Hello,

We supply toys to two large retail chains. They reopen the price every spring, so a toy that only just makes money this year loses it next year. For the coming season they want a walking horse and carriage toy: a winged horse in front of an open coach, running on a battery across a living-room floor, with its legs trotting, a tune and coloured lights. We expect 100,000 a year.

It is for children from three years, on hard indoor floors. It should run at 0.15 to 0.3 m/s, and when it meets a wall or a chair leg it must find its own way out. It runs at 4.5 V on ordinary AA cells (IEC LR6, up to 14.5 x 50.5 mm), draws 1.6 W in play and lasts three hours on a set. The cells must be out of reach without a tool, and changing them should leave no small part to lose.

Children lean on toys and pick them up by whatever sticks out. Please allow for 70 N down on the roof, a 20 N upward jerk on the horse, and drops from 850 mm. Holding a leg must not break it, and a toy jammed under a sofa must not get hot. It has to pass EN 71, ASTM F963 and EN 62115.

Our display box takes 260 x 120 x 160 mm (length, width, height) and holds the toy from below with one 2.3 mm thread-forming screw. With cells it may weigh 450 g at most, for freight.

We need it at 5.50 dollars ex works, without cells and box. The maker is a general toy factory with moulding, a toolroom, spraying and pad printing, sewing and assembly lines. Around it are the usual suppliers of electronics, motors, stampings, wire parts, die castings, turned parts and packaging.

Regards

The designer's answer:

The brief combines three machines: a vehicle that frees itself from a wall, a horse that trots, and a toy that survives a three-year-old. The price leaves room for one motor, so I start there.

**Getting away from a wall**

Driven coach wheels would only stall or spin against a wall. A bumper switch with reversing electronics would work, but it needs a sensor and a way to steer. I choose a swivelling drive unit under the coach: two 18 mm wheels on one axle, driven by an upright shaft on the swivel's axis. When the toy is blocked, the upright pinion walks the whole unit round until the wheels can roll again. No wire crosses the swivel.

This only works if the swivel's drag is right. With 1.8 N on the tyres and friction of 0.6, they slip at 0.6 x 1.8 x 9 = 9.7 mN m. The last gear pair is 12:18, so 9.7 / 1.5 = 6.5 mN m is the most that can turn the carrier. Free rolling needs perhaps 0.16 N at the tyres, which puts 0.16 x 9 / 1.5, or about 1 mN m, on it. The drag must lie between the two. I estimate 4 mN m for a greased 5 mm neck on a nylon washer, to be tested. Nothing centres the swivel, so the toy will wander, which I accept.

The toy stands on its rear wheels and the drive tyres. The front coach wheels hang 3.5 mm clear, so they don't resist when the nose swings sideways.

The motor is a 130-size can: 9,000 rpm at 1 mN m, 3 mN m stalled. The stages 8:32, 10:32, 12:24 and 12:18 give 38.4:1. On a steady 4.5 V that is 234 rpm at the wheels, or 0.22 m/s, with 1 x 38.4 x 0.55 = 21 mN m, twice what makes the tyres slip. Rolling freely, the toy would then be too fast, so the sound board pulses the motor at 85%, at about 20 kHz and with a diode across it. Its current must run on between the pulses, or the motor would coast and hardly slow down. That leaves about 10,600 rpm, or 0.26 m/s, in play.

**A trot from the same motor**

Legs that really carried the horse would fight the swivel at every turn. These only imitate a trot, and their hooves stay at least 2.5 mm off the floor.

A second motor in the horse would be simple, but it costs a motor and a lead. Instead the gearbox's lay shaft runs on through a claw coupling in the hitch tube to a worm. At 2,650 rpm and 24:1 the crankshaft makes 110 rpm, about 1.8 strides a second. Two crank pins with 4.6 mm throw work in slotted levers 13.6 mm from the leg pivots, which gives asin(4.6/13.6), or 20 degrees each way.

A sprung face ratchet protects the drive when a leg is held. The spring presses with about 0.68 N/mm x 3.1 mm = 2.1 N. On teeth at 3.3 mm radius with 42-degree flanks and friction of 0.2 it slips near 10 mN m, against under 5 mN m that I expect the legs to need. At the ends of the stride the leg can't turn the crank, so the clutch can't help. There 10 N at a hoof, 39 mm down, puts 30 N on the crank pin. With the fore lever 2.65 mm from the crank's disc, the 3.6 mm pin sees 17 MPa, which acetal takes.

**Fitting the works under a coach**

Three AA cells make 4.5 V. Laid lengthwise, their 57 mm bay would either run under the gearbox, whose underside at 37.2 mm is lower than the bay's roof at 39.1 mm, or take the floor where the sound holes go. So they lie crosswise, in a pan 69 mm wide.

Steel axles for the coach wheels have no way through. The rear one would pass through a cell, and the front one between the swivel's disc and the gearbox, which are 1 mm apart. The wheels snap over 8.4 mm split pins moulded on the pan instead, which also saves two parts. A peg in each wheel ornament stands between the prongs and keeps them from closing.

Motor and gears sit in the coachman's box, in a gearbox split through every shaft's axis. A guard ring 1.2 mm off the floor surrounds the drive wheels.

One sound board plays the tune, feeds the lamp and runs the motor. Pulsed at 85%, a stalled motor draws 0.85 A on new cells. The board cuts it off after 2 s above 0.45 A; below that the 3.3 ohm winding takes 0.45² x 3.3 = 0.7 W at most. A 0.75 A resettable fuse covers shorts. Nine wires form four leads, each with a plug that fits only its own socket. The lamp's pair rises inside a hollow canopy pillar, away from fingers.

**Where a hand lands**

*Roof, 70 N.* Even on one pillar, with about 34 mm² of section, this is 2 MPa. On one rear wheel, 4.75 mm out from its pad, the slotted pin (section modulus about 27 mm³) sees 12 MPa. At a front corner of the roof nearly everything can land on one tyre, 3.35 mm outside the middle of its bearing. The 2 mm axle then sees 70 x 3.35 / 0.785 = 300 MPa, close to what cold-drawn steel carries, until the guard ring touches the floor.

*Horse, 20 N up.* The worst place is the muzzle, 56 mm ahead of the harness pegs. The hitch then reacts with 34 N at the coach wall, and each harness shaft carries 27 N. Where its hollow begins, 36 mm from the peg, that is 27 x 36 / 35 = 28 MPa against roughly 40 for ABS. A dowel 8.6 mm ahead of each shaft's screw keeps the shaft from turning, and takes 27 x 48.7 / 8.6 = 150 N. The middle of its grip in the coach lies 2.5 mm from the shaft. At 3.9 mm across, like the peg in the horse, it would bend at about 60 MPa, more than ABS carries. So it is 5 mm across, in a wider lug on the coach, and bends at 150 x 2.5 / 12.3 = 30 MPa. This is still where the ABS works hardest. A pull at the horse's middle puts only 10 N on each shaft and about 11 MPa in the dowel.

**Tools, materials and the line**

At 100,000 a year moulding wins for every shell: mostly ABS with walls of 1.2 to 1.5 mm and about one degree of draft, coloured in the material so that nothing is sprayed. Wings, ears, mane and tail are PVC, which bends in a fall. Lamp lens, lamp dome and wheel ornaments are tinted polycarbonate, and the tyres are TPE. Gears pair acetal with nylon at module 0.5, except in the 12:24 stage, where both are acetal. All but the worm wheel are pressed on knurled 2 mm steel shafts. Battery contacts are stamped strip. Several tools serve twice: one harness shaft fits both sides, one leg-frame plate makes both, and each curtain hangs at two corners.

The output gear is pressed on while the carrier is still open, so an anvil can back the upright shaft. Shafts and motor then drop into one gearbox half and the other is screwed on. Canopy and coach, and the horse with its legs, are built separately. Board, speaker, switch and gearbox go into the pan, the leads are plugged in, and the coach is screwed down. The horse slides on next; pointed claws let the coupling find itself blind. Harness, trims, wheels, cells, door and guard ring follow. The user only ever opens the battery door.

**Against the brief**

- Size: met, about 230 x 103 x 140 mm over muzzle, ornaments and lamp dome, for a box of 260 x 120 x 160 mm.
- Mass: met. I budgeted 320 g; the pieces add up to 367 g with cells, over my budget but under 450 g.
- Speed: met by calculation, and to be tested. On a steady 4.5 V the toy would reach 0.33 m/s with no load at all. Rolling and legs take about 0.16 x 9 / 21 + 5 / 96 / 0.4 = 0.2 mN m of the motor, if the worm passes on 40%, which gives 0.33 x (1 - 0.2 / 3) = 0.31 m/s, just too fast. Pulsed at 85%, it runs at 0.33 x (0.85 - 0.2 / 3) = 0.26 m/s. It stays at 0.33 x 0.85 = 0.28 m/s even without load, and makes 0.33 x (0.85 - 1 / 3) = 0.17 m/s at the motor's rated 1 mN m. The price is 15% less stall torque. A stall on worn cells then draws only 0.63 x 0.85 = 0.54 A, which a cut-off at 0.55 A would miss, so it lies at 0.45 A, still above the 0.35 A of play.
- Power and life: 0.35 A x 4.5 V = 1.6 W, with no margin; three hours take 1.05 Ah, which alkaline AA cells hold. Both to be tested, once the shares of motor, lamp and sound in the 0.35 A are added up.
- Freeing itself: to be tested, since it hangs on the swivel's drag. Outside 1 to 6.5 mN m, washer or grease must change.
- Held leg and jammed toy: clutch and cut-off are in place; to be tested. Drive wheels held fast at full stall take 63 x 0.85 = 54 mN m, which puts 54 / 1.5 / 3 = 12 N on a crown tooth only 1.1 mm long until the board cuts off. That gear is the one I would watch: its root stress is still to be worked out, and the teeth made longer if it is too high.
- Roof load: not shown yet, and to be tested. Pillars and pins hold by calculation. The axle isn't shown to: 300 MPa leaves it no margin, so it needs stronger wire or a guard ring that touches sooner. A load on a front corner also tilts the swivel on its 5 mm neck, and the cap and lamp dome are thin; all three need a stress sum before release.
- Horse jerk: not shown yet at the muzzle, where the 5 mm harness dowels see 30 MPa against roughly 40 for ABS. Their roots are drawn sharp, and a notch factor of 40 / 30 = 1.3 uses up the margin. They need a radius and a new sum with its notch factor; then to be tested.
- Drop and standards: to be tested. The horse reaches 88 mm ahead of the pan, so a fall on the muzzle is the hard case.
- Cells: met. The door needs a screwdriver, and its waisted screw stays in the door. The largest cell, 14.5 x 50.5 mm, fits a bay 15 mm high with 53.6 mm between the buttons of its contacts.
- Display box: met, by a screw boss in the pan's floor, with a 1.8 mm pilot hole 4.8 mm deep for the 2.3 mm screw.
- Price: not costed. One motor, moulded wheel pins, shared tools and unpainted colours serve it. Parts, tools and labour must be priced against the 5.50 dollars, with room for next spring's cut.

A sample must stand a jerk at the muzzle and a stall on worn cells before release.

design.py (build123d, millimetres) builds the pieces and their assembly, and ends with product, the parts list, where each made piece names the folder of its shop programs. Its other words: bodies: what moves as one, the first standing still; joins: how the copies of a body hold; joints: a tree, each at 0 in the pose drawn; holds_by: the pair that keeps a setting, or hand, or load; stops: copies that meet at the end of a range; loops: pins that close a linkage; couples: gears, screws, belts and cables; rolls: how it runs on the floor; cables: drawn only; order: each copy with the way it comes from, and how far; show: about six seconds of the product at work; set: formed after fitting; along: threaded on before the wire is fixed; yearly: how many are made in a year; spec: the ratings, loads, sizes and flows of such a product; drives: what moves each axis. Part 1 of 3:

FILE: design.py
"""Walking horse and carriage toy: x forward from the rear axle, y to the left, z up from the floor."""
import functools
import math
from bisect import bisect
from itertools import accumulate

from build123d import *


X, Y, Z = Vector(1, 0, 0), Vector(0, 1, 0), Vector(0, 0, 1)
LEFT, RIGHT = SIDES = (1, -1)
CUT = Mode.SUBTRACT

# Mouldings, and their joints with 2.3 thread-forming screws
WALL, THIN_WALL, DRAFT, PLAY = 1.5, 1.2, 1, 0.1
SCREW_D, SCREW_HEAD, SHORT_SCREW, LONG_SCREW = 2.3, 4.4, 6, 8
PILOT_D, CLEAR_D, HEAD_BORE, BOSS_D, POST_D = 1.8, 2.5, 5, 5, 7.6
SEAT, SOCKET = 1.4, 1.5  # the floor under a screw head; the socket that centres the mating boss
PRESS, CRUSH, CRUSH_D = 0.06, 0.15, 1  # interference of a captive peg; how deep a crush rib bites, and its diameter

# Floor pan
PAN_Z, RIM_Z, PAN_HALF = 21, 36, 34.4
PAN_REAR, PAN_CORNER, PAN_NOSE, LIP_X, LIP_T, BILGE_R = -32, 88.5, 102.5, -37.5, 2.2, 5.5
FLOOR_Z = PAN_Z + WALL
PAN_SCREWS = [(x, s * y, z) for x, y, z in ((-19.7, 23.3, 24.2), (88, 26, 36.5)) for s in SIDES]  # under the heads
SOUND_X, SOUND_PITCH, SOUND_D = -20.3, (4.5, 5.1), 1.6
PACK_X, PACK_D = 43, 5  # boss for the screw that holds the toy in its box

# Battery bay and door; cells to IEC LR6 (AA), 14.5 x 50.5 at most
BAY_X, DOOR_L, DOOR_W, DOOR_T, DOOR_GAP = 9.5, 49, 60, 1.6, 0.2
BAY_L, BAY_W, BAY_H = 45.6, 57, 15
LEDGE_Z = PAN_Z + DOOR_T
BAY_TOP = LEDGE_Z + BAY_H + WALL
CELL_D, CELL_L, CELL_PITCH, CELL_Z = 14.3, 50.3, 15, 30.1
CELLS = [(BAY_X + k * CELL_PITCH, s) for k, s in ((-1, LEFT), (0, RIGHT), (1, LEFT))]  # x, and the side of the plus end
EAR_AT, EAR_R, EAR_SINK = (27.8, -20.5), 3.3, 2.2  # the door's screw ear, from its middle; how deep the head lies
CAPTIVE_L, CAPTIVE_THREAD, CAPTIVE_WAIST, EAR_LIP, EAR_LIP_D = 10, 4.5, 1.6, 1.2, 1.8  # the door's waisted screw, and the lip that keeps it in the door
EAR_H = EAR_SINK + CAPTIVE_L - CAPTIVE_THREAD
LATCH_Y, LATCH_W, LATCH_SPAN, LATCH_H, LATCH_T, LATCH_BARB = 15, 11, 6.8, 11.5, 1.25, 0.7
DIMPLE_D = 10
TAB_Y, TAB_W, TAB_L, TAB_T = 17.6, 5, 2.2, 1.5
STRIP_T, CONTACT_W, CONTACT_H, CONTACT_Y = 0.4, 11, 14.8, 28.2
FOLD_X, FOLD_R, FOLD_L = 3, 0.4, 2.5  # each contact's tab is folded down on the bay's roof
BUTTON_D, BUTTON_H, LUG_W, LUG_H, STRIP_PILOT = 3.6, 1, 2.5, 5.5, 1.5
CHEEK_Y = CONTACT_Y - 2.2  # the cheeks keep a reversed cell off the plus button
PLUS_Y = CONTACT_Y - STRIP_T - BUTTON_H
COIL_D, COIL_WIRE, COIL_FREE, COIL_FITTED = (8, 4.6), 0.5, 8.5, CONTACT_Y - STRIP_T + PLUS_Y - CELL_L  # the conical spring at each minus end
LUG_X, CONTACT_Z = -3, LEDGE_Z + BAY_H - CONTACT_H
FOLD_AT = CONTACT_H + WALL + 0.03 - FOLD_R
CONTACTS = [(BAY_X + s * x, s, n) for x, n in ((CELL_PITCH, 1), (-CELL_PITCH / 2, 2)) for s in SIDES]  # x, end of the bay, cells

# Carriage wheels on split pins
REAR_R, FRONT_R, WHEEL_W, WHEEL_Y = 28, 19, 8, 36.4
REAR_AXLE, FRONT_AXLE = (0, REAR_R), (65, 22.5)
STUB_D, STUB_SLOT, STUB_BARB, STUB_HEAD, PAD_Y, PAD_W = 8.4, 2.6, 0.65, 2.2, 35.2, 14
HUB_D, HUB_OUT, WEB_AT, SADDLE_Y = 11.6, 2.4, 4.1, 27
LOCK_PEG_D, LOCK_PEG_END = STUB_SLOT - 0.4, 1.5  # the ornament's peg between the prongs
REAR_RIM, FRONT_RIM, REAR_CROWN, FRONT_CROWN = 6, 4.5, 5.2, 4.5  # rim width; rise of the ornament
ORNAMENT_T, ORNAMENT_TAB, ORNAMENT_TURNS = 1.2, 13, (30, 150, 270)  # wall; half the angle of a tab; where tabs and windows lie
ORNAMENT_TAB_L, ORNAMENT_CATCH, ORNAMENT_BARB = 3, WALL + 0.1, 0.5
ORNAMENTS = [(REAR_R - REAR_RIM - 0.2, REAR_CROWN), (FRONT_R - FRONT_RIM - 0.2, FRONT_CROWN)]
WHEEL_TURNS = {(0, RIGHT): 14, (0, LEFT): -4, (1, RIGHT): -2, (1, LEFT): 30}

# Swivel drive
SWIVEL_X, DRIVE_R, TYRE_T, TYRE_W, TYRE_Y, TYRE_STRETCH, TYRE_BEAD = 73, 9, 2, 3.6, 12, 0.2, 0.4
RING_D, RING_HOLE, RING_Z, COLLAR_H, OPENING_D = 44, 31.6, 1.2, 6, 38
CARRIER_R, CARRIER_HALF, CARRIER_WALL, CARRIER_LOW, CARRIER_TOP = 15.3, 9.3, 1.3, 4.5, 22
NECK_D, NECK_H, WASHER_T = 5, 12.8, 1
HOOK_X, HOOK_W, HOOK_ROOT, HOOK_T, HOOK_BARB, HOOK_POCKET = 8, 5, 6.4, 1.3, 0.6, (4.4, 7)
HOOK_Z = CARRIER_LOW + 1.9
CARRIER_PIN_X, BLISTER_W, BLISTER_H = 12.6, 8.8, 2.4

# Gear train, module 0.5, 20 degrees; teeth, saddles, the swivel's neck, the hitch's web and the lever slots run in silicone grease
MODULE, PRESSURE, SHIFT, THINNING, SPREAD = 0.5, 20, 0.3, 0.05, 0.1
MOTOR_TEETH, LAY_TEETH, LAY_PINION_TEETH, CROWN_TEETH = 8, 32, 10, 32
PINION_TEETH, OUTPUT_TEETH, AXLE_TEETH, WORM_TEETH = 12, 24, 18, 24
WORM_D, WORM_L, WORM_THREAD, GEAR_W, PINION_W = 5, 9, 0.66, 3, 4.5
CROWN_WEB, CROWN_FACE, CROWN_ROOT, CROWN_TIP = 1.3, 1.1, 0.7, 0.4  # root and tip from the pitch plane
THRUST_GAP = 0.03  # behind a crown gear's hub, where its teeth press it
SHAFT_D, SHAFT_CHAMFER, TIGHT_BORE, RUN_BORE, END_PLAY, HUB = 2, 0.25, 1.95, 2.2, 0.15, 4.4
SHAFT_L = {"axle": 27.5, "upright": 30.5, "spindle": 21, "lay": 35, "worm": 40, "crank": 14.5}
SHAFT_SQUARE = 1.5  # on both ends of the crankshaft
FOOT_PINION_Z, FOOT_PINION_H = 12.8, 4

# Horse, from the middle between its hip and shoulder pivots
HORSE_X, HORSE_Z, PIVOT_X = 133.5, 44, 13
CRANK_Z, THROW, CRANK_PIN, CRANK_D, JOURNAL_D = 4, 4.6, 3.6, 13.6, 5
WORM_Z = CRANK_Z + (WORM_D + MODULE * WORM_TEETH) / 2 + SPREAD
LAY_Z = HORSE_Z + WORM_Z
# Each row: x, z on the back; x, z on the belly; half width; fullness toward the back, toward the belly
HORSE = [(-20, 21, -20, -8.5, 13.3, 2.5, 3), (-12, 23.5, -12, -10, 15, 2.8, 4.5), (-2, 22.5, 0, -10, 15, 3, 5.5), (4, 23.5, 12, -9.5, 15, 3, 5.5),
         (8, 26.5, 22, -6.5, 14.3, 2.6, 4.2), (10.5, 30.5, 27, 2, 13.5, 2.3, 3), (12.5, 35, 28, 12, 12.5, 2.1, 2.5), (15, 42, 28.5, 20, 12, 2.1, 2.2),
         (19, 50, 30, 24, 12.3, 2.1, 2.2), (26, 57, 32, 25.5, 13, 2.3, 2.3), (35, 58.5, 35.5, 25, 13.3, 2.4, 2.4), (43, 52, 39.5, 23, 12.3, 2.4, 2.4),
         (48, 43, 43.5, 21, 9.8, 2.3, 2.4), (53, 36.5, 47, 18.5, 8.5, 2.3, 2.4)]
HORSE_ENDS = (8, 7)
# Paths of reliefs: x, z, half width
EYE, NOSTRIL = [(38, 43.5, 2.6), (40.5, 41.5, 3.2), (43, 39, 2)], [(51.5, 31.5, 2.2), (52.5, 30.5, 2.5), (53.5, 29.5, 2)]
MOUTH = [(58, 21.7), (49.7, 25.7), (49.2, 24.7), (57.4, 20.3)]
MANE_WEB = [(15, 28), (21, 36), (30, 49), (37, 55), (41, 58.5), (36, 67, 29, 70.5), (21, 67, 15, 59.5), (10, 50, 7, 42), (5, 34, 7.5, 27)]
LOCKS = [[(37.5, 61, 1.3), (33.5, 65.5, 2.6), (28.5, 68, 1.2)], [(30.5, 61.8, 1.3), (26, 64.3, 2.4), (21.5, 64.3, 1.2)], [(23, 58.8, 1.3), (19.5, 59.3, 2.2), (16.3, 58, 1.1)],
         [(17.8, 53.6, 1.2), (15, 52.8, 2.1), (12.3, 50.5, 1.1)], [(14, 47.3, 1.2), (11.6, 45.5, 2), (9.2, 42.8, 1.1)], [(11, 39, 1.2), (8.9, 36.5, 2), (7.4, 32.3, 1.1)]]
TAIL = [(-23.8, 24.3, 2.3), (-29.5, 27, 3.4), (-32.5, 33, 4.3), (-38.5, 36, 4), (-44, 32.5, 1.6)]
TAIL_WEB = [(-24.5, 23.5), (-22, 20), (-16, 15.2), (-12, 17, -13, 20.4), (-21.5, 25.5)]
EAR, EAR_LEAN = [(-3.2, 1, 3.2, 1, 2.8), (-3.9, 7, 4.3, 7, 3.6), (-0.9, 13, 4.8, 12.5, 2.9), (2.4, 17, 4.9, 16.5, 1.5)], 0.2
EAR_HOLLOW, EAR_HOLLOW_Y, EAR_HOLLOW_LEAN = [(1.6, 6.5, 1.2), (2, 9.5, 1.5), (2.6, 12.5, 1)], 5.1, 0.1
WING = [(-2.8, 1.5), (2.8, 1.5), (9.5, 12, 12.3, 24.5), (10, 28.5, 6.6, 25.5), (5.1, 18.5), (4.6, 21.3), (2.3, 23.4, 0.1, 21.2), (-0.3, 15.5), (-0.7, 17.4), (-2.7, 19, -4.7, 17), (-4.6, 6)]
FEATHERS = [[(3.6, 7.5, 1.2), (7.2, 15.5, 2), (9.4, 25.3, 1.9)], [(0.2, 8, 1), (2, 14, 1.6), (2.3, 20.9, 1.6)], [(-2.7, 7.6, 0.9), (-2.5, 12, 1.4), (-2.6, 16.8, 1.3)]]
WING_LEAN, WING_T = 0.4, 2
FLANK_Y, HIP_R, SHOULDER_R = 12.5, 10.3, 8.3  # the flat recesses under the legs
HORSE_POSTS, HEAD_SCREW = [(s * 20.4, 1.5) for s in SIDES], (30.5, 36)
PEG_AT, PEG_D, PEG_Y, PEG_PIN = (1.2, 9), 8, 20.6, 4
EAR_SEAT, WING_SEAT, SEAT_D, KEY = (33, 10, 53), (-1, 11, 19.6), 7, (3.4, 2.2, 3)
TRIM_WEB, MANE_PINS, TAIL_PIN = 2.2, [(17, 35), (26, 50.5)], (-14.5, 18)
HITCH_D, HITCH_BORE, HITCH_FLANGE, HITCH_FLANGE_X = 8.4, 5.5, 10.6, -21.4
HITCH_FLUTES, FLUTE_D, FLUTE_DEPTH = 8, 1.6, 0.3
FRAME_IN, FRAME_OUT, THRUST_X = 4.4, 5.8, WORM_L / 2 + 0.25
FRAME_PIN_AT, FRAME_PIN_D, FRAME_PIN_L = (7, -5.1), 2, 2.5
LEVER_T, LEVER_Y, LEVER_HUB, LEVER_FLATS, LEVER_END, SPIGOT_D = 1.5, {"hind": 7.5, "fore": 9.2}, 6.6, 4.8, 15.1, 3
LEVER_W, LEVER_TIP, LEVER_HEEL = 8.8, 1.3, 4.1
CLUTCH_D, CLUTCH_T, CLUTCH_TEETH, CLUTCH_TOOTH = 9, 2.4, 6, (1.4, 0.55)
SPRING_D, SPRING_WIRE, SPRING_FITTED, SPRING_FREE = 4.6, 0.35, 3.3, 6.4
STOP_R, STOP_HALF, STOP_SPARE, STOP_Y = (4.7, 6.3), 22, 4, 11.1  # two lugs on each leg: radii, half their angle, degrees past the stride, end
STOP_TURNS = {"hind": (78, 290), "fore": (102, 250)}  # the middles of their slots in the flank
CRANK_HUB, WHEEL_FACE = FRAME_IN - 0.15, 1.7
SPRING_SEAT_D, SPRING_SEAT_T, SPRING_SEAT_L = 5.8, 1, 2.5
SPRING_FOOT = SPRING_SEAT_T - CRANK_HUB

# Legs as they stand on the left side, from their pivots. Each row: x, z behind; x, z in front; height of the outer, of the inner shell
LEG_Y, LEG_FLAT, LEG_WALL, ANKLE_D = 14.8, 1.9, 1.3, 12.4
HOOF_D, HOOF_TOP, HOOF_H, HOOF_SOLE, HOOF_EDGE = 16.4, 14.8, 7, 1.5, 0.9
LEGS = {"hind": dict(pivot=-PIVOT_X, top=9, sole=(5.3, -38.8), lean=0, pins=[(3.6, -13), (4.8, -28)],
                     rows=[(-8.6, 0, 9.2, 0, 5.4, LEG_FLAT), (-6.8, -6, 9.8, -5, 5.4, LEG_FLAT), (-3.4, -13, 10, -13, 5.2, LEG_FLAT),
                           (-1.8, -20, 10.2, -20, 5.2, 4.4), (-1.3, -27, 11, -27, 5.8, 5.8)]),
        "fore": dict(pivot=PIVOT_X, top=7, sole=(1, -37.3), lean=22, pins=[(6.5, -10.5), (4.8, -27)],
                     rows=[(-6, -3.8, 6.3, 3.9, 5.4, LEG_FLAT), (-2.6, -8.5, 11, -1.5, 5.4, LEG_FLAT), (0.4, -13.5, 13.8, -10, 5.2, LEG_FLAT),
                           (0.6, -18.5, 13.6, -19, 5.2, 4.4), (-1, -24, 11.6, -27, 5.8, 5.8)])}
LEVER_ANGLE = {s: math.degrees(math.atan2(CRANK_Z + s * THROW, PIVOT_X)) for s in (LEFT, 0, RIGHT)}  # the left crank pin is up, the right one down; 0 is mid-stride
SWING = math.degrees(math.asin(THROW / math.hypot(PIVOT_X, CRANK_Z)))

# Gearbox, split on the centre plane
MOTOR_X, MOTOR_L, MOTOR_D, MOTOR_FLATS, MOTOR_NOSE, MOTOR_BOSS, MOTOR_TAG = 64.5, 25, 20.1, 15.1, 6.15, 10, 3.5  # FA-130 can, shaft 2
MOTOR_TAG_AT, MOTOR_TAG_H, TAG_WINDOW = 22.5, 3, (5.5, 12)  # the tags stand out of one flat of the end cap
MOTOR_Z = LAY_Z - MODULE * (MOTOR_TEETH + LAY_TEETH) / 2 - SPREAD
CROWN_X = SWIVEL_X + MODULE * ((PINION_TEETH + OUTPUT_TEETH) / 2 + SHIFT) + SPREAD / 2
BOX_Z, BOX_HALF, BOX_FRONT = CARRIER_TOP + WASHER_T, 10.2, 93.5
SHELF_Z, FOOT_Z, FOOT_T, FOOT_Y, FEET_X = (33.3, 41.8, 49), 28.5, 2, 15.5, (53, 90)
GEAR_Z, GEAR_ROOM, GATE_ROOM = SHELF_Z[0] + WALL + END_PLAY, SHELF_Z[1] - SHELF_Z[0] - WALL - 2 * END_PLAY, 0.5
BOX_SCREWS = [(58.6, 32.2), (88.8, 43.8), (58.4, 60.5)]
LAY_X, LAY_GEAR_X, LAY_PINION_END = 63.8, 67.5, 75.5
DOG_R, DOG_HALF, DOG_HUB, DOG_L, DOG_POINT, DOG_GAP = (1.3, 2.4), 42, 2.3, 3.8, 1.1, 0.5  # the two halves of the claw coupling
COUPLING_X = BOX_FRONT + END_PLAY
WORM_SHAFT_X = COUPLING_X + DOG_HUB + DOG_L + DOG_GAP

# Body, side trims and harness
BODY_OVER = 0.7
DECK_Z, FOOTBOARD_Z, FOOTBOARD_X = 60, 47.5, 79
COWL_REAR, COWL_NOSE, COWL_HALF, COWL_Z = 33, 101.5, 14.5, 71
WELL_X, WELL_HALF, WELL_Z = (0, 29), 25, 53.5
TRIM_T, TRIM_EDGE = 3, 0.8
TRIM_PEGS, TRIM_PEG_D = [(-33.5, 41.5), (38.5, 44), (84, 41.5)], 3
REAR_ARCH, FRONT_ARCH = REAR_R + 2.5, FRONT_R + 2.5
HARNESS_X, HARNESS_Y, HARNESS_D, HARNESS_H, HARNESS_BOW = 86, 18, 7.4, 5.7, 5
HARNESS_WALL, HARNESS_SEAT, DOWEL_X, DOWEL_D, DOWEL_L = 2.2, 3, 8.6, 5, 3.5  # a dowel ahead of the screw keeps each shaft from turning
HARNESS_Z, HARNESS_L = HORSE_Z + PEG_AT[1], HORSE_X + PEG_AT[0] - HARNESS_X
SEAT_X, SEAT_HALF, SEAT_H, BACK_H, SEAT_PEG = (-22.6, -1), 28.5, 7, 26, 4

# Canopy, from the middle of the cabin's ceiling
CABIN_X, CEILING_Z, ROOF_X, ROOF_HALF, ROOF_H = 12.5, 104, (-51.5, 56.8), 34.2, 9
CURTAIN_Y, CURTAIN_T, CURTAIN_H = 29.7, 2, CEILING_Z - DECK_Z
PILLAR_X, PILLAR_SIZE, PILLAR_BORE, TENON_L = 39.3, (7.8, 7.4), (4.8, 3.7), 5.5  # the hollow pillar behind each curtain; the lamp's plug passes through it
FRIEZE_X, FRIEZE_HALF, BEAD_PITCH = -2.3, 42.5, 35
LENS_R, LENS_KEY, LAMP_FLANGE_R, LAMP_T, LAMP_WALL = 28, 7, 29.6, 1.3, 1
CAP_H, DOME_R, DOME_TOP, ROOF_SCREW_X, ROOF_SCREW_Z = 11, 24, 36, 41, 2.5

# Electric parts
SWITCH_X, SWITCH_Y, SWITCH_Z, SWITCH_TRAVEL, SWITCH_HOLES, KNOB_W = 52.3, 24.3, 28, 3, 15, 3.6
SWITCH_BODY, SWITCH_EAR, SWITCH_LEVER, SWITCH_PITCH, SWITCH_TAG = (9, 5.6, 5), 0.5, (1.5, 5), 3, 2.5
TAG_Z = SWITCH_Z + SWITCH_BODY[2] + SWITCH_TAG
SPEAKER_X, SPEAKER_Z, SPEAKER_D, SPEAKER_T, DUCT_D, DUCT_WALL = -17.5, 41, 27, 2.6, 25, 1  # face down on a duct round the sound holes
BOARD_X, BOARD_Z, BOARD_SIZE, BOARD_HOLES, BOARD_T = 15, 44.3, (34, 40), 26, 1
# Side-entry connectors. Each row: pitch; width without the pitches, depth and height of the socket; how far the plug enters it, and stands out
CONNECTORS = {"JST PH": (2, 3.9, 7.6, 4.8, 4.8, 2), "Molex PicoBlade": (1.25, 3, 5.5, 3.5, 3, 1)}
# No plug fits another's socket. Each row: series, ways, x on the board, side
LEADS = {"Battery": ("JST PH", 2, 8, LEFT), "Motor": ("JST PH", 3, 8, RIGHT), "Speaker": ("Molex PicoBlade", 3, -8, RIGHT), "Lamp": ("Molex PicoBlade", 2, -8, LEFT)}
LAMP_BOARD_D, LAMP_HOLES, LAMP_Z, LAMP_PADS, LAMP_NOTCH = 34, 24, 7, (-12.5, 0), 145
PAD_PITCH, BOARD_HOLE = 3.6, 2.7
WIRE_D, RISER = 0.9, (CABIN_X - PILLAR_X, CURTAIN_Y - PILLAR_BORE[1] / 2)  # 28 AWG; the lamp wires rise inside the rear left pillar


# Solids that many pieces add or cut

def tan(degrees):
    return math.tan(math.radians(degrees))


def polar(r, degrees, x=0, y=0):
    return x + r * math.cos(math.radians(degrees)), y + r * math.sin(math.radians(degrees))


def about(middle, size):
    return middle - size / 2, middle + size / 2


def level(z):
    return Plane.XY.offset(z)


def side_plane(y=0):
    """The side view at y: x to the right, z up, facing -y."""
    return Plane.XZ.offset(-y)


def outline(points):
    """A face through corners (u, v), rounded corners (u, v, radius) and arcs (u, v on the arc, u, v at its end)."""
    ends = [p[2:] if len(p) == 4 else p[:2] for p in points]
    runs = [(a, p[:2], b) if len(p) == 4 else (a, b) for p, a, b in zip(points, ends[-1:] + ends, ends)]
    if sum(a[0] * b[1] - a[1] * b[0] for run in runs for a, b in zip(run, run[1:])) < 0:
        runs = [run[::-1] for run in runs[::-1]]
    face = Face(Wire([Edge.make_three_point_arc(*run) if len(run) == 3 else Edge.make_line(*run) for run in runs]))
    for u, v, radius in (p for p in points if len(p) == 3):
        face = face.fillet_2d(radius, [face.vertices().sort_by_distance((u, v, 0))[0]])
    return face


def prism(plane, points, length, draft=DRAFT, inset=0):
    """An outline extruded from a plane; it narrows by the draft."""
    face, way = outline(points), plane.z_dir * length
    if inset:
        face = Face(face.outer_wire().offset_2d(-inset, Kind.INTERSECTION))
    face = plane * face
    if draft < 0:
        return Solid.make_loft([face.outer_wire(), Pos(way) * face.outer_wire().offset_2d(abs(length) * tan(-draft), Kind.INTERSECTION)], ruled=True)
    return Solid.extrude_taper(face if face.normal_at().dot(way) > 0 else -face, way, draft) if draft else Solid.extrude(face, way)


def pad(plane, u, v, length, draft=DRAFT, r=0):
    """A rib, pad or pocket that spans u and v on the plane."""
    corners = [(u[0], v[0]), (u[1], v[0]), (u[1], v[1]), (u[0], v[1])]
    return prism(plane, [(*c, r) if r else c for c in corners], length, draft)


def peg(at, way, d, length, draft=0):
    """A round boss, pin or hole, d across where it starts; it narrows by the draft."""
    plane = Plane(at, z_dir=way)
    return Solid.make_cone(d / 2, d / 2 - length * tan(draft), length, plane) if draft else Solid.make_cylinder(d / 2, length, plane)


def turned(points, angle=360):
    """An outline of (radius, z) revolved about z."""
    return Solid.revolve(Plane.XZ * outline(points), angle, Axis.Z)


def sector(radii, half, turn=0, x=0):
    """The outline of a part of a ring round (x, 0), half an angle to each side of `turn`."""
    inner, outer = ([polar(r, turn + k * half, x) for k in (-1, 0, 1)] for r in radii)
    return [outer[0], (*outer[1], *outer[2]), inner[2], (*inner[1], *inner[0])]


def crush_ribs(seat, d, length, count):
    """Ribs along a peg that enters a drafted hole, d across at its mouth; `seat` lies in the mouth and faces into the hole."""
    r = (d - CRUSH_D) / 2 + CRUSH
    rib = Location(Plane((r, 0, -0.2), z_dir=(-tan(DRAFT), 0, 1))) * turned([(0, 0), (CRUSH_D / 2, 0), (CRUSH_D / 2, length - 0.8), (CRUSH_D / 2 - 2 * CRUSH, length), (0, length)])
    return [Location(seat) * Rot(0, 0, 360 * (k + 0.5) / count) * rib for k in range(count)]


def screw_seat(at, way, depth):
    """Counterbore, clearance hole and centring socket for a screw whose head bears at `at` and which points along `way`."""
    at = Vector(at)
    return [peg(at, -way, HEAD_BORE, depth, -0.8), peg(at, way, CLEAR_D, SEAT), peg(at + way * SEAT, way, BOSS_D + 2 * PLAY, SOCKET + 0.2, -2)]


def pilot(at, way, depth):
    """The hole in which a screw forms its thread, with a lead-in."""
    return Location(Plane(at, z_dir=way)) * turned([(0, 0), (SCREW_D / 2, 0), (PILOT_D / 2 + 0.04, 0.4), (PILOT_D / 2 + 0.04 - depth * tan(0.8), depth), (0, depth)])


def section(row, base, lift, both):
    """A superelliptic arch over one row, leaning in by the draft; closed by a line, or by its mirror image."""
    x0, z0, x1, z1, height, *full = row
    middle, half = Vector(x0 + x1, 0, z0 + z1) / 2, Vector(x0 - x1, 0, z0 - z1) / 2
    width, fine, edges = half.length, [], []
    lean = min(tan(2) * height / width, 0.5)
    for k in range(201):
        cos, sin = polar(1, k * 0.9)
        power = 2 / full[cos < 0]
        rise = abs(sin) ** power if 0 < k < 200 else 0
        fine.append((width * math.copysign(abs(cos) ** power, cos) * (1 - lean * rise), (height - base) * rise))
    run = [0, *accumulate(map(math.dist, fine, fine[1:]))]
    spots = [(i := bisect(run, s := run[-1] * k / 14) - 1, (s - run[i]) / (run[i + 1] - run[i])) for k in range(1, 14)]
    arch = [fine[0], *([a + (b - a) * t for a, b in zip(fine[i], fine[i + 1])] for i, t in spots), fine[-1]]
    for side in SIDES[:1 + both]:
        points = [(p := middle + half * (u / width)) + Y * (lift(p.X, p.Z) + base + side * v) for u, v in arch]
        ways = [(Y * (way * side * height) - half * lean).normalized() * (run[-1] / 14) for way in SIDES]
        edges.append(Edge.make_spline(points, ways, parameters=list(range(15)), scale=False))
    return Wire(edges if both else [*edges, Edge.make_line(points[-1], points[0])])


def even(rows, count):
    """Rows at even steps, on curves that pass through the given ones and never overshoot them."""
    steps = [math.dist(a[:5], b[:5]) for a, b in zip(rows, rows[1:])]
    rates = [[(v - u) / h for u, v in zip(a, b)] for a, b, h in zip(rows, rows[1:], steps)]
    slopes = [rates[0], *([2 * p * q / (p + q) if p * q > 0 else 0 for p, q in zip(a, b)] for a, b in zip(rates, rates[1:])), rates[-1]]
    run, out = [0, *accumulate(steps)], []
    for i in range(count):
        k = min(bisect(run, s := run[-1] * i / (count - 1)), len(steps)) - 1
        t, h = (s - run[k]) / steps[k], steps[k]
        out.append([(1 + 2 * t) * (1 - t) ** 2 * a + t * (1 - t) ** 2 * h * p + t * t * (3 - 2 * t) * b + t * t * (t - 1) * h * q
                    for a, b, p, q in zip(rows[k], rows[k + 1], slopes[k], slopes[k + 1])])
    return out


def hollowed(rows, wall):
    """The rows of the room that lies one wall inside them."""
    out = []
    for row, before, after in zip(rows, rows[:1] + rows, rows[1:] + rows[-1:]):
        across, edge = Vector(row[2] - row[0], row[3] - row[1]).normalized(), []
        for i, way in ((0, 1), (2, -1)):
            along = Vector(after[i] - before[i], after[i + 1] - before[i + 1]).normalized()
            shift = across * (way * wall / max(along.cross(across).length, 0.45))
            edge += [row[i] + shift.X, row[i + 1] + shift.Y]
        out.append([*edge, row[4] - wall, *row[5:]])
    return out


def capped(row, inner, depth, dome):
    """Rows that run on past an end row, away from its neighbour: straight, or closing as a dome."""
    middle, half = Vector(row[0] + row[2], row[1] + row[3]) / 2, Vector(row[0] - row[2], row[1] - row[3]) / 2
    out = half.cross(Z).normalized()
    out *= math.copysign(depth, out.dot(middle - Vector(inner[0] + inner[2], inner[1] + inner[3]) / 2))
    steps = [(math.sqrt(1 - f * f), f) for f in (0.95, 0.85, 0.7, 0.55, 0.4, 0.25, 0.12)] if dome else [(1, 1)] * bool(depth)
    ends = [(middle + out * t + half * f, middle + out * t - half * f, f) for t, f in steps]
    return [[a.X, a.Y, b.X, b.Y, row[4] * f, *row[5:]] for a, b, f in ends]


def sculpted(rows, domes, wall=0, both=False, count=24, lift=lambda x, z: 0):
    """A smooth half body on the +y side of the side view, or the whole. Rows: (x, z on one edge; x, z on the other; height; two fullnesses, 2 for an ellipse).
    domes: the depth of each round end, 0 for a square one. With wall: the room inside, which runs past the flat side and past a square end. lift bends it along y."""
    rows = even([[*r, 2.2, 2.2][:7] for r in rows], count)
    if wall:
        rows = hollowed(rows, wall)
    first, last = (capped(rows[i], rows[k], d - wall if d else wall, d) for i, k, d in ((0, 1, domes[0]), (-1, -2, domes[1])))
    return Solid.make_loft([section(r, -0.5 * bool(wall), lift, both) for r in even(first[::-1] + rows + last, count)])


def leaf(path, height, y=0, both=False, lean=0):
    """A lock, feather or fold in relief along a path of (x, z, half width), with round ends; its foot lies at y + lean * z."""
    rows, widest = [], max(p[2] for p in path)
    for (x, z, half), before, after in zip(path, path[:1] + path, path[1:] + path[-1:]):
        across = Vector(after[1] - before[1], before[0] - after[0]).normalized() * half
        rows.append((x + across.X, z + across.Y, x - across.X, z - across.Y, height * (0.5 + 0.5 * half / widest)))
    return sculpted(rows, (path[0][2], path[-1][2]), both=both, count=14, lift=lambda x, z: y + lean * z)


def curl(x, y, z, radius, thick):
    """A scroll's eye in relief: a half-round ring that stands at y on a face that looks toward +y."""
    return Location(Plane((x, y, z), z_dir=Y)) * turned([(radius - thick / 2, 0), (radius + thick / 2, 0), (radius, thick / 2, radius - thick / 2, 0)][1:])


def handed(piece, side):
    """A piece that is drawn for the left side, or its mirror image for the right."""
    return piece if side == LEFT else mirror(piece, Plane.XZ)


# The carriage

def pan_plan(rear=PAN_REAR, over=0):
    half = PAN_HALF + over
    return [(rear - over, -half), (PAN_CORNER + over / 2, -half), (PAN_NOSE + over, 0, PAN_CORNER + over / 2, half), (rear - over, half)]


def pan_form(inset):
    """The pan's outside, or with an inset the room in it."""
    with BuildPart() as form:
        add(prism(level(RIM_Z), pan_plan(), PAN_Z + inset - RIM_Z, 1.5, inset))
        bottom = form.edges().group_by(Axis.Z)[0].sort_by(Axis.X)
        fillet([bottom[0], bottom[-1]], BILGE_R - inset)
        for end in () if inset else (0, -1):
            fillet([e for e in form.faces().sort_by(Axis.Y)[end].edges() if e.center().Z < RIM_Z - 1], 1)
    return form.part


def pin_pad(z):
    """The pad over a split pin widens upward, so that the mould's halves shut on a slope."""
    half, flare = PAD_W / 2, (RIM_Z - z) * tan(4)
    return [(-half, z), (half, z), (half + flare, RIM_Z), (-half - flare, RIM_Z)]


def split_pin(z):
    """A stub axle on the left side: two barbed prongs with a round root, and the pad that the wheel's hub runs against."""
    root, neck, r = PAN_HALF - 1, WHEEL_Y + WEB_AT + WALL + HUB_OUT + 0.3, STUB_SLOT / 2
    slot = [(r, neck + STUB_HEAD), (-r, neck + STUB_HEAD), (-r, PAD_Y + 0.1 + r), (0, PAD_Y + 0.1, r, PAD_Y + 0.1 + r)]
    with BuildPart() as pin:
        add(prism(side_plane(root), pin_pad(z), -3, 0))
        add(pad(level(z), about(0, 2 * PAD_W), (0, PAD_Y), RIM_Z - z, 0.6), mode=Mode.INTERSECT)
        add([peg((0, root, z), Y, STUB_D, neck - root), *(peg((s * STUB_BARB, neck, z), Y, STUB_D - PLAY, STUB_HEAD, 20) for s in SIDES)])
        add([prism(level(z), slot, s * STUB_D / 1.8, -DRAFT) for s in SIDES], mode=CUT)
    return pin.part


def saddle(inset):
    """The half-round bulge that carries the left front pin below the pan's floor."""
    r, z = PAD_W / 2 - inset, FRONT_AXLE[1] + inset / 10
    span = (SADDLE_Y + inset, PAN_HALF - 2 if inset else PAD_Y)
    return prism(side_plane(0), [(r, z), (0, z - r, -r, z)], -2 * PAN_HALF, 0) & pad(level(z), about(0, 2 * PAD_W), span, -PAD_W)


def each_side(x, solid):
    return [Pos(x, 0, 0) * Rot(0, 0, turn) * solid for turn in (0, 180)]


def ear_outline(gap):
    x, y, r, root = *EAR_AT, EAR_R + gap, DOOR_L / 2 - 0.3 - gap / 2
    return [(root, y - r), (x, y - r), (x + r, y, x, y + r), (root, y + r)]


def contact_width(cells):
    return CONTACT_W + (cells - 1) * CELL_PITCH


def bay_room():
    """The room for the cells, with ribs between them and a groove for each contact"""
    roof = LEDGE_Z + BAY_H
    with BuildPart() as room:
        add(pad(level(LEDGE_Z), about(BAY_X, BAY_L), about(0, BAY_W), BAY_H))
        add([pad(level(roof), about(BAY_X + s * CELL_PITCH / 2, WALL), about(0, 36), -4) for s in SIDES], mode=CUT)
        add([pad(level(roof), about(x, contact_width(n) + 2.6), (s * CHEEK_Y, s * BAY_W), -BAY_H, 0.5) for x, s, n in CONTACTS], mode=CUT)
        for x, s, cells in CONTACTS:
            add([pad(level(roof), about(x, contact_width(cells) + 0.1), (s * (CONTACT_Y - 0.9), s * CONTACT_Y), -BAY_H, -0.5),
                 pad(level(roof), about(x, contact_width(cells) - 2.4), (s * (CHEEK_Y - 0.5), s * (CONTACT_Y - 0.5)), -BAY_H, -0.5)])
        add([pad(level(roof), about(x + s * at, LUG_W + 0.3), (s * (CONTACT_Y - 0.9), s * CONTACT_Y), WALL, 0) for x, s, n in CONTACTS for at in (FOLD_X, LUG_X)[:3 - n]])
    return room.part


def sound_duct():
    """A tube from the floor round the sound holes up to the speaker's rim, which four ribs centre"""
    height, r = SPEAKER_Z - FLOOR_Z + 0.5, SPEAKER_D / 2 + PLAY
    with BuildPart() as duct:
        add(peg((0, 0, SPEAKER_Z), -Z, DUCT_D + 2 * DUCT_WALL, height, -DRAFT))
        add([Rot(0, 0, turn) * pad(level(SPEAKER_Z + 2), (r - 0.6, r + 1.2), about(0, 1), -height - 2, -DRAFT) for turn in range(45, 360, 90)])
        add([peg((0, 0, SPEAKER_Z), -Z, DUCT_D, height, 0.8), peg((0, 0, SPEAKER_Z), Z, 2 * r, 2, -5)], mode=CUT)
    with BuildPart() as inside:
        add([pan_form(WALL / 2), pad(level(RIM_Z), about(SPEAKER_X, 2 * DUCT_D), about(0, 2 * DUCT_D), BAY_H, 0)])
        add(Pos(SPEAKER_X, 0, 0) * duct.part, mode=Mode.INTERSECT)
    return inside.part


def make_floor_pan():
    door, door_front = Plane((BAY_X, 0, PAN_Z)), BAY_X + DOOR_L / 2
    ear = (BAY_X + EAR_AT[0], EAR_AT[1], PAN_Z + EAR_H)
    posts = [(x, y, z + SEAT + SOCKET) for x, y, z in PAN_SCREWS]
    bosses = [(x, s * FOOT_Y, FLOOR_Z, FOOT_Z) for x in FEET_X for s in SIDES]  # for gearbox, switch and board
    bosses += [(SWITCH_X + s * SWITCH_HOLES / 2, SWITCH_Y, FLOOR_Z, SWITCH_Z) for s in SIDES]
    bosses += [(BOARD_X + s * BOARD_HOLES / 2, 0, BAY_TOP, BOARD_Z) for s in SIDES]
    with BuildPart() as room:
        add([pan_form(WALL), *each_side(FRONT_AXLE[0], saddle(WALL))])
        add([Pos(x, y, 0) * Rot(0, 0, math.copysign(37, y)) * pad(level(PAN_Z), (0, POST_D), about(0, BOSS_D + 1), RIM_Z - PAN_Z) for x, y, _ in PAN_SCREWS[2:]]  # ties to the nose
            + [peg((x, y, min(top, RIM_Z)), -Z, POST_D, RIM_Z - PAN_Z, -DRAFT) for x, y, top in posts], mode=CUT)
    with BuildPart() as pan:
        add([pan_form(0), pad(level(RIM_Z), (LIP_X, PAN_REAR + 1), about(0, 2 * PAN_HALF), -LIP_T, 1.5), *each_side(FRONT_AXLE[0], saddle(0))])
        add(room.part, mode=CUT)
        add([pin for x, z in (REAR_AXLE, FRONT_AXLE) for pin in each_side(x, split_pin(z))])
        # Battery bay, with the ledge, latch slot and screw pocket of its door
        add([pad(level(FLOOR_Z - 0.5), about(BAY_X, DOOR_L + 2 * WALL), about(0, 2 * PAN_HALF - 2), DOOR_T + 0.5),
             pad(level(FLOOR_Z - 0.5), (door_front, door_front + LATCH_SPAN + DIMPLE_D / 2 + WALL), about(LATCH_Y, LATCH_W + 4), DOOR_T + 0.5),
             pad(level(LEDGE_Z), about(BAY_X, BAY_L + 2.8), about(0, BAY_W + 2.8), BAY_TOP - LEDGE_Z, r=1),
             prism(door.offset(1), ear_outline(WALL), EAR_H + 0.5), peg(ear, Z, BOSS_D, CAPTIVE_THREAD + 2, DRAFT)])
        add([peg((x, y, RIM_Z), Z, POST_D, top - RIM_Z) for x, y, top in posts[2:]]
            + [peg((x, y, top), -Z, BOSS_D, top - foot + 0.2, -DRAFT) for x, y, foot, top in bosses]
            + [peg((PACK_X, 0, PAN_Z), -Z, PACK_D, 1.5, 3), peg((PACK_X, 0, FLOOR_Z), Z, PACK_D, 3, DRAFT), sound_duct(),
               peg((SWIVEL_X, 0, PAN_Z), -Z, RING_D - 2 * WALL - PLAY, COLLAR_H, DRAFT)])  # the guard ring is bonded on this collar
        add([pad(door, about(0, DOOR_L), about(0, DOOR_W), DOOR_T, 0, 1.2), prism(door, ear_outline(DOOR_GAP), EAR_H), pilot(ear, Z, CAPTIVE_THREAD + 0.8), bay_room()], mode=CUT)
        add([pad(level(PAN_Z), (door_front - 0.2, door_front + LATCH_SPAN + DOOR_GAP), about(LATCH_Y, LATCH_W + 0.8), 2 * DOOR_T, 0),
             peg((door_front + LATCH_SPAN, LATCH_Y, PAN_Z), Z, DIMPLE_D, 1.2, 45),  # a dimple for the fingernail
             *(pad(level(FLOOR_Z), (BAY_X - DOOR_L / 2 - TAB_L - 1, BAY_X - BAY_L / 2 + 1), about(s * TAB_Y, TAB_W + 0.6), DOOR_T, 0) for s in SIDES)], mode=CUT)
        add([hole for x, y, z in PAN_SCREWS for hole in screw_seat((x, y, z), Z, z - PAN_Z)]
            + [pilot((x, y, top), -Z, top - foot + 0.6) for x, y, foot, top in bosses]
            + [pilot((PACK_X, 0, PAN_Z - 1.5), Z, 4.8), peg((SWIVEL_X, 0, FLOOR_Z), -Z, OPENING_D, COLLAR_H + WALL, DRAFT),
               pad(level(PAN_Z), about(SWITCH_X, KNOB_W + SWITCH_TRAVEL + 0.8), about(SWITCH_Y, KNOB_W + 0.5), WALL, 0)], mode=CUT)
        with Locations((SOUND_X, 0, PAN_Z)), GridLocations(*SOUND_PITCH, 2, 5):
            Cylinder(SOUND_D / 2, 2 * WALL + 0.2, mode=CUT)
    return pan.part


def latch_outline():
    """The door's U spring in the side view, with its barb and finger tab."""
    x0, x1, t, catch = DOOR_L / 2 - DOOR_GAP, DOOR_L / 2 + LATCH_SPAN, LATCH_T, 2 * DOOR_T - 0.05
    a, b = x0 + 0.6, x1 - 1.3
    r, middle = (b - a) / 2, (a + b) / 2
    return [(x0 - 1, 0), (x0 + t + 0.1, 0), (a + t, LATCH_H - r), (middle, LATCH_H - t, b - t, LATCH_H - r), (x1 - t - 0.15, catch), (x1 - t, -3), (x1 - 0.1, -3), (x1, catch),
            (x1 + LATCH_BARB, catch), (x1 - 0.4, catch + 2.4), (b, LATCH_H - r), (middle, LATCH_H, a, LATCH_H - r), (x0 + 0.1, DOOR_T), (x0 - 1, DOOR_T)]


def latch_sides():
    """The latch narrows upward, so that the mould's halves shut on a slope."""
    side = [(LATCH_W / 2 - 1.6, -3), (LATCH_W / 2 - 0.05, -1.4), (LATCH_W / 2, DOOR_T), (LATCH_W / 2 - 0.55, LATCH_H + 0.5)]
    return prism(Plane.YZ.offset(DOOR_L / 2 - 2), [(LATCH_Y + s * y, z) for s in SIDES for y, z in side[::s]], 2 * LATCH_SPAN, 0)


def make_battery_door():
    with BuildPart() as door:
        with BuildSketch():
            RectangleRounded(DOOR_L - 2 * DOOR_GAP, DOOR_W - 2 * DOOR_GAP, 1)
        extrude(amount=DOOR_T)
        add([prism(level(0), ear_outline(0), DOOR_T, 0), peg((*EAR_AT, DOOR_T), Z, 2 * EAR_R - 0.1, EAR_H - DOOR_T, 4),
             prism(side_plane(LATCH_Y + LATCH_W), latch_outline(), 2 * LATCH_W, 0) & latch_sides()])
        # The screw's thread is driven through the lip once; undone, it turns free in the pocket behind the lip and cannot drop out
        add([peg((*EAR_AT, 0), Z, HEAD_BORE - 0.3, EAR_SINK), peg((*EAR_AT, 0), Z, EAR_LIP_D, EAR_H), peg((*EAR_AT, EAR_SINK + EAR_LIP), Z, CLEAR_D + 0.2, EAR_H, -DRAFT)], mode=CUT)
        for s in SIDES:  # rear tabs, and ribs between the cells
            add([pad(level(DOOR_T), (-DOOR_L / 2 - TAB_L, -DOOR_L / 2 + 2.5), about(s * TAB_Y, TAB_W), TAB_T, 3), pad(level(DOOR_T), about(s * CELL_PITCH / 2, WALL), about(0, 44), 3)])
    return door.part


def contact_outline(cells, folded=False):
    """The plate with its tab, in the flat or up to the fold; an end contact also has a solder lug."""
    half, tab = contact_width(cells) / 2, FOLD_AT if folded else FOLD_AT + math.pi / 2 * (FOLD_R + STRIP_T / 2) + FOLD_L
    tabs = [(FOLD_X, (tab,)), (LUG_X, (CONTACT_H + LUG_H, 0.5))][:3 - cells]
    top = [(x + s * LUG_W / 2, *v) for x, end in tabs for s in SIDES for v in [(CONTACT_H,), end][::s]]
    return [(-half, 0, 0.5), (half, 0, 0.5), (half, CONTACT_H, 0.5), *top, (-half, CONTACT_H, 0.5)]


def contact_holes(cells):
    """The die's pilot hole, and the eye in the solder lug."""
    return [((0, CONTACT_H - 1.85), STRIP_PILOT), ((LUG_X, CONTACT_H + LUG_H - LUG_W / 2), 1)][:3 - cells]


def button_places(cells):
    return [((k - (cells - 1) / 2) * CELL_PITCH, CELL_Z - CONTACT_Z) for k in range(cells)]


def make_contact(cells, folded=True):
    """A plate with an embossed button for each cell: it meets a plus end, or centres the spring of a minus end; z points at the cells"""
    with BuildPart() as contact:
        with BuildSketch():
            add(outline(contact_outline(cells, folded)))
            for at, d in contact_holes(cells):
                with Locations(at):
                    Circle(d / 2, mode=CUT)
        extrude(amount=STRIP_T)
        for z, mode in ((STRIP_T, Mode.ADD), (0, CUT)):
            add([peg((*at, z), Z, BUTTON_D + 2 * BUTTON_H, BUTTON_H, 45) for at in button_places(cells)], mode=mode)
        if folded:
            bend = FOLD_R + STRIP_T
            add([Pos(0, 0, bend) * prism(Plane.YZ.offset(FOLD_X - LUG_W / 2), sector((FOLD_R, bend), 45, -45, FOLD_AT), LUG_W, 0),
                 pad(level(bend), about(FOLD_X, LUG_W), (FOLD_AT + FOLD_R, FOLD_AT + bend), FOLD_L, 0)])
    return contact.part


def body_form(inset):
    """The body's outside, or with an inset the room under it."""
    rear, low = LIP_X - BODY_OVER, RIM_Z - 5
    with BuildPart() as cowl:  # the coachman's box, over the gearbox
        nose = [(COWL_REAR, -COWL_HALF, 3), (COWL_NOSE, -COWL_HALF, 10), (COWL_NOSE, COWL_HALF, 10), (COWL_REAR, COWL_HALF, 3)]
        add(prism(level(FOOTBOARD_Z - 3), nose, COWL_Z + 4 - FOOTBOARD_Z, inset=inset))
        profile = [(0, low), (0, COWL_Z), (FOOTBOARD_X, COWL_Z, 20), (PAN_NOSE + 2, COWL_Z - 7), (PAN_NOSE + 2, low)]
        add(prism(side_plane(PAN_HALF), profile, 2 * PAN_HALF, 0, inset), mode=Mode.INTERSECT)
    with BuildPart() as form:
        add(prism(level(RIM_Z), pan_plan(LIP_X, BODY_OVER), DECK_Z + 1 - RIM_Z, inset=inset))
        profile = [(rear - 1, low), (rear - 1, RIM_Z), (rear + 5.4, DECK_Z, 2), (FOOTBOARD_X - 3, DECK_Z, 4), (FOOTBOARD_X, FOOTBOARD_Z, 2), (PAN_NOSE + 5, FOOTBOARD_Z), (PAN_NOSE + 5, low)]
        add(prism(side_plane(PAN_NOSE), profile, 2 * PAN_NOSE, 0, inset), mode=Mode.INTERSECT)
        add(pad(level(DECK_Z + 1), (WELL_X[0] - inset, WELL_X[1] + inset), about(0, 2 * (WELL_HALF + inset)), WELL_Z - inset - DECK_Z - 1, 5, 4 + inset), mode=CUT)
        add(cowl.part)
    return form.part


def pillar_sockets(x, z, way, wall=0):
    """The four sockets that the curtains' pillars are bonded into, or with a wall the collars round them, which join the side walls"""
    (w, d), y = PILLAR_SIZE, CURTAIN_Y + CURTAIN_T - PILLAR_SIZE[1] / 2
    return [pad(level(z + way * wall / 2), about(x + sx * (PILLAR_X + wall / 4), w + 0.25 + 2.5 * wall), about(s * (y + wall / 4), d + 0.25 + 2.5 * wall), way * (TENON_L - wall / 2), 0.7)
            for sx in SIDES for s in SIDES]


def harness_lug(x, side, r):
    """A D-shaped lug on the footboard, for the screw or the dowel of a harness shaft"""
    low = FOOTBOARD_Z - 0.5
    edge = [(x - r - 0.1, low), (x + r + 0.1, low), (x + r, HARNESS_Z), (x, HARNESS_Z + r, x - r, HARNESS_Z)]
    return prism(side_plane(side * (COWL_HALF - r)), edge, -side * r * 3, 0) & pad(level(low), about(x, 3 * r), about(0, 2 * HARNESS_Y + 0.04), 4 * r, 0.6)


def make_body():
    with BuildPart() as room:
        add(body_form(WALL))
        add([peg((x, y, z + SEAT), Z, BOSS_D, DECK_Z - z, -DRAFT) for x, y, z in PAN_SCREWS] + pillar_sockets(CABIN_X, DECK_Z, -1, 1.3), mode=CUT)
    with BuildPart() as body:
        lugs = [(x, s, d / 2 + WALL) for x, d in ((HARNESS_X, PEG_PIN), (HARNESS_X + DOWEL_X, DOWEL_D)) for s in SIDES]
        add([body_form(0), *(harness_lug(*lug) for lug in lugs)])
        add([room.part, *(pad(level(FOOTBOARD_Z - 2), about(x, 2 * r - 3.4), (s * (COWL_HALF - 4), s * (HARNESS_Y - WALL)), HARNESS_Z - FOOTBOARD_Z + 2.2 - r) for x, s, r in lugs)], mode=CUT)
        # The long rear bosses are cored from above, and the seat plugs the holes
        add([peg((x, y, z + SEAT), Z, BOSS_D, RIM_Z - z - SEAT, -DRAFT) for x, y, z in PAN_SCREWS[:2]])
        add([peg((x, y, DECK_Z), -Z, SEAT_PEG, DECK_Z - z - LONG_SCREW - 2, DRAFT) for x, y, z in PAN_SCREWS[:2]]
            + [pilot((x, y, z + SEAT), Z, LONG_SCREW - 0.7) for x, y, z in PAN_SCREWS]
            + pillar_sockets(CABIN_X, DECK_Z, -1), mode=CUT)
        add([pilot((HARNESS_X, s * HARNESS_Y, HARNESS_Z), -Y * s, SHORT_SCREW) for s in SIDES]
            + [peg((HARNESS_X + DOWEL_X, s * (HARNESS_Y + 1), HARNESS_Z), -Y * s, DOWEL_D + 3 * PLAY, DOWEL_L + 1.4) for s in SIDES]
            + [peg((x, s * (PAN_HALF - 1.5), z), Y * s, TRIM_PEG_D, 3) for x, z in TRIM_PEGS for s in SIDES]
            + [peg((COWL_NOSE - 3, 0, LAY_Z), X, HITCH_D + PLAY, 4)], mode=CUT)
    return body.part

def make_side_trim(side):
    """The carved side board, arched over both wheels."""
    (rx, rz), (fx, fz) = REAR_AXLE, FRONT_AXLE
    edge = [polar(REAR_ARCH, 166.7, rx, rz), (rx, rz + REAR_ARCH, *polar(REAR_ARCH, 13.3, rx, rz)), polar(FRONT_ARCH, 143.5, fx, fz),
            (fx, fz + FRONT_ARCH, *polar(FRONT_ARCH, 30, fx, fz)), (88, 33.3), (87.8, 43, 83.4, 51.5), (79.5, 56.7, 74.5, 54.5), (58.2, 54.5), (53, 61, 47, 54),
            (38, 54), (33, 58, 27.8, 54.3), (0, 66, -29, 51), (-32, 48.6, -35.5, 47), (-39.4, 41.5, -36.5, 35.5)]
    vines = [[(-28.6, 46.6, 1.1), (-18.5, 57, 1.7), (0, 62.2, 2), (17, 57.8, 1.9), (26, 50.7, 1.2)], [(32, 42, 1), (37, 46.5, 2.2), (46, 48.5, 1.2)],
             [(35, 38.5, 1), (41, 41, 1.9), (47.5, 42.5, 1)], [(52, 47, 1), (61, 50, 2.2), (72.5, 49.5, 1.2)], [(78.5, 44.8, 1), (83.5, 43, 1.8), (85.6, 37.5, 1)]]
    with BuildPart() as trim:
        with BuildSketch(side_plane()) as board:
            add(outline(edge))
            fillet(board.vertices(), TRIM_EDGE + 0.2)
        extrude(amount=-TRIM_T)
        fillet(trim.faces().sort_by(Axis.Y)[-1].edges(), TRIM_EDGE)
        with BuildSketch(side_plane()):  # hollow behind
            add(outline(edge))
            offset(amount=-WALL)
        extrude(amount=WALL - TRIM_T, mode=CUT)
        add([peg((x, TRIM_T - WALL, z), -Y, TRIM_PEG_D - 4 * PLAY, 3.9) for x, z in TRIM_PEGS])
        add([curl(x, TRIM_T, z, r, 2.4) for x, z, r in ((52.6, 55.2, 3.2), (33, 53, 2.6), (78.8, 51.8, 2.3), (-34.8, 41.3, 2.3))])
        add([leaf(vine, 1.6, TRIM_T - 0.3) for vine in vines])
    return handed(trim.part, side)


def make_seat():
    """A hollow cushion with an arched back"""
    rear, front = SEAT_X
    with BuildPart() as seat:
        for inset, mode in ((0, Mode.ADD), (THIN_WALL, CUT)):
            with BuildPart(mode=mode) as cushion:
                add(prism(level(0), [(x, s * SEAT_HALF, 3) for x, s in ((rear, -1), (front, -1), (front, 1), (rear, 1))], SEAT_H - inset, 2, inset))
                fillet(cushion.edges().group_by(Axis.Z)[-1], 2.2 - inset)
        with BuildPart():
            half, foot = SEAT_HALF - 3.2, SEAT_H - 1
            add(prism(Plane.YZ.offset(rear), [(half, foot), (half - 0.5, 17), (0, BACK_H, 0.5 - half, 17), (-half, foot)], 6, 0))
            add(pad(level(foot), (rear + 1.2, rear + 3.6), about(0, 2 * SEAT_HALF), BACK_H, 0.8), mode=Mode.INTERSECT)
        add([peg((x, y, SEAT_H - 1), -Z, SEAT_PEG - PLAY + 2 * foot * tan(DRAFT), foot + 5, DRAFT) for x, y, _ in PAN_SCREWS[:2]])
        add([peg((x, y, -5), Z, 2, SEAT_H + 3, DRAFT) for x, y, _ in PAN_SCREWS[:2]], mode=CUT)
    return seat.part


def pillar_cores():
    """The bore of a curtain's pillar: it widens from the middle toward both ends, and runs on past them"""
    return [pad(level(CURTAIN_H / 2), about(PILLAR_X, PILLAR_BORE[0]), (-PILLAR_BORE[1], 0), way * CURTAIN_H, -0.55) for way in SIDES]


def make_curtain(side):
    """Drawn for the front left corner; turned half round, it also hangs at the rear right."""
    top = CURTAIN_H
    edge = [(32, 0), (43.4, 0), (44.2, 9.5), (44.2, 14.5), (45.1, 30, 43.8, top), (17.2, top), (23.5, 28, 32.4, 14.5), (32.4, 9.5)]
    folds = [[(32.6, 16.8, 0.7), (25.4, 28.6, 1.4), (20, 41.6, 1.5)], [(34.8, 17.4, 0.6), (29.2, 29.6, 1.5), (24.8, 41.5, 1.9)], [(36.9, 17.4, 0.6), (33.3, 30, 1.6), (30.2, 41.4, 2.1)],
             [(39.2, 16.6, 0.7), (37.7, 29.5, 1.7), (36, 41.2, 2.2)], [(42, 16.2, 0.9), (42.4, 29.5, 1.8), (41.4, 41.6, 1.7)],
             *([(x, 7.8, 1), (x - 0.2, 5, 1.3), (x - 0.4, 2.4, 1.5)] for x in (34.6, 38.1, 41.6))]
    with BuildPart() as curtain:
        add(prism(side_plane(), edge, -CURTAIN_T, 0))
        add(pad(side_plane(CURTAIN_T), about(PILLAR_X, PILLAR_SIZE[0]), (-TENON_L, top + TENON_L), PILLAR_SIZE[1], 0.6))
        add(pillar_cores(), mode=CUT)
        add([leaf(fold, 1.6, CURTAIN_T - 0.3) for fold in folds] + [leaf([(34.8, 12, 2), (38.3, 12, 2.4), (41.8, 12, 2)], 2.6, CURTAIN_T - 0.3)])
    return handed(curtain.part, side)


def roof_plan():
    return [(x, s * ROOF_HALF, 5) for x, s in zip(ROOF_X[:1] + ROOF_X[1:] * 2 + ROOF_X[:1], (-1, -1, 1, 1))]


def make_roof():
    face = ROOF_HALF - 0.4
    frieze = [curl(s * FRIEZE_HALF, face, 5.6, 1.9, 2.4) for s in SIDES]  # scrolls, swags and beads along one side
    frieze += [leaf([(s * 4.5, 3.9, 0.9), (s * 12, 5, 2), (s * 21, 5.7, 2.7), (s * 31, 4, 1.1)], 2.6, face) for s in SIDES]
    frieze += [leaf([(-2.6, 3.3, 0.6), (0, 3, 0.8), (2.6, 3.3, 0.6)], 1.6, face)]
    frieze += [Location(Plane((k * BEAD_PITCH, face, 5.6), z_dir=Y)) * turned([(0, 0), (1.4, 0), (1.3, 1.9), (*polar(1.3, 45, 0, 1.9), 0, 3.2)]) for k in (-1, 0, 1)]
    with BuildPart() as roof:
        for inset, mode in ((0, Mode.ADD), (WALL, CUT)):
            with BuildPart(mode=mode) as form:
                add(prism(level(ROOF_H), roof_plan(), inset - ROOF_H, inset=inset))
                fillet(form.edges().group_by(Axis.Z)[0], 2.2 - inset)
                if inset:
                    add(pillar_sockets(0, 0, 1, 1.3), mode=CUT)
        add([peg((s * ROOF_SCREW_X, 0, ROOF_SCREW_Z + SEAT + SOCKET), -Z, POST_D, SEAT + SOCKET + 1.5, -DRAFT) for s in SIDES])
        add([peg((0, 0, 0), Z, 2 * LENS_R + 0.3, WALL), pad(level(0), about(0, LENS_KEY + 0.3), (-LENS_R + 1, -LAMP_FLANGE_R - 1.6), WALL, 0)], mode=CUT)
        add(pillar_sockets(0, 0, 1) + [hole for s in SIDES for hole in screw_seat((s * ROOF_SCREW_X, 0, ROOF_SCREW_Z), Z, ROOF_SCREW_Z)], mode=CUT)
        add([Pos(FRIEZE_X, 0, 0) * relief for one in frieze for relief in each_side(0, one)])
    return roof.part


def make_roof_cap():
    """The hipped top of the canopy; its collar clamps dome and lens"""
    top = ROOF_H + CAP_H
    with BuildPart() as cap:
        for inset, mode in ((0, Mode.ADD), (THIN_WALL, CUT)):
            with BuildPart(mode=mode) as form:
                add(prism(level(ROOF_H), roof_plan(), CAP_H - inset, 18, inset))
                fillet(form.edges().group_by(Axis.Z)[-1], 2.2 - inset)
        add([peg((0, 0, top - 1), -Z, 2 * DOME_R + 3.4, top - 1 - WALL - 2 * LAMP_T, DRAFT),
             *(peg((s * ROOF_SCREW_X, 0, ROOF_SCREW_Z + SEAT), Z, BOSS_D, top - ROOF_SCREW_Z - 2, -DRAFT) for s in SIDES)])
        add([peg((0, 0, 0), Z, 2 * DOME_R + 0.9, top, DRAFT), *(pilot((s * ROOF_SCREW_X, 0, ROOF_SCREW_Z + SEAT), Z, top - ROOF_SCREW_Z - SEAT - WALL) for s in SIDES)], mode=CUT)
    return cap.part


def make_lamp_lens():
    top = WALL + LAMP_T
    with BuildPart() as lens:
        add(turned([(0, 0.2), (LENS_R - 1.6, 0.2), (LENS_R - 1.5, -0.2), (LENS_R, -0.2), (LENS_R, WALL), (LAMP_FLANGE_R, WALL), (LAMP_FLANGE_R, top), (LENS_R - 1.5, top), (LENS_R - 1.7, 0.2 + LAMP_WALL), (0, 0.2 + LAMP_WALL)]))
        add(pad(level(0), about(0, LENS_KEY), (-LENS_R + 1, -LAMP_FLANGE_R - 1.4), WALL, 0))
        add([peg((0, s * LAMP_HOLES / 2, LAMP_Z), -Z, BOSS_D, LAMP_Z - 1, -DRAFT) for s in SIDES])
        add([pilot((0, s * LAMP_HOLES / 2, LAMP_Z), -Z, LAMP_Z - WALL) for s in SIDES], mode=CUT)
        add(Rot(0, 0, LAMP_NOTCH) * pad(level(WALL), (DOME_R, LAMP_FLANGE_R + 1), about(0, 4), LAMP_T, 0), mode=CUT)  # lets the wires out
    return lens.part
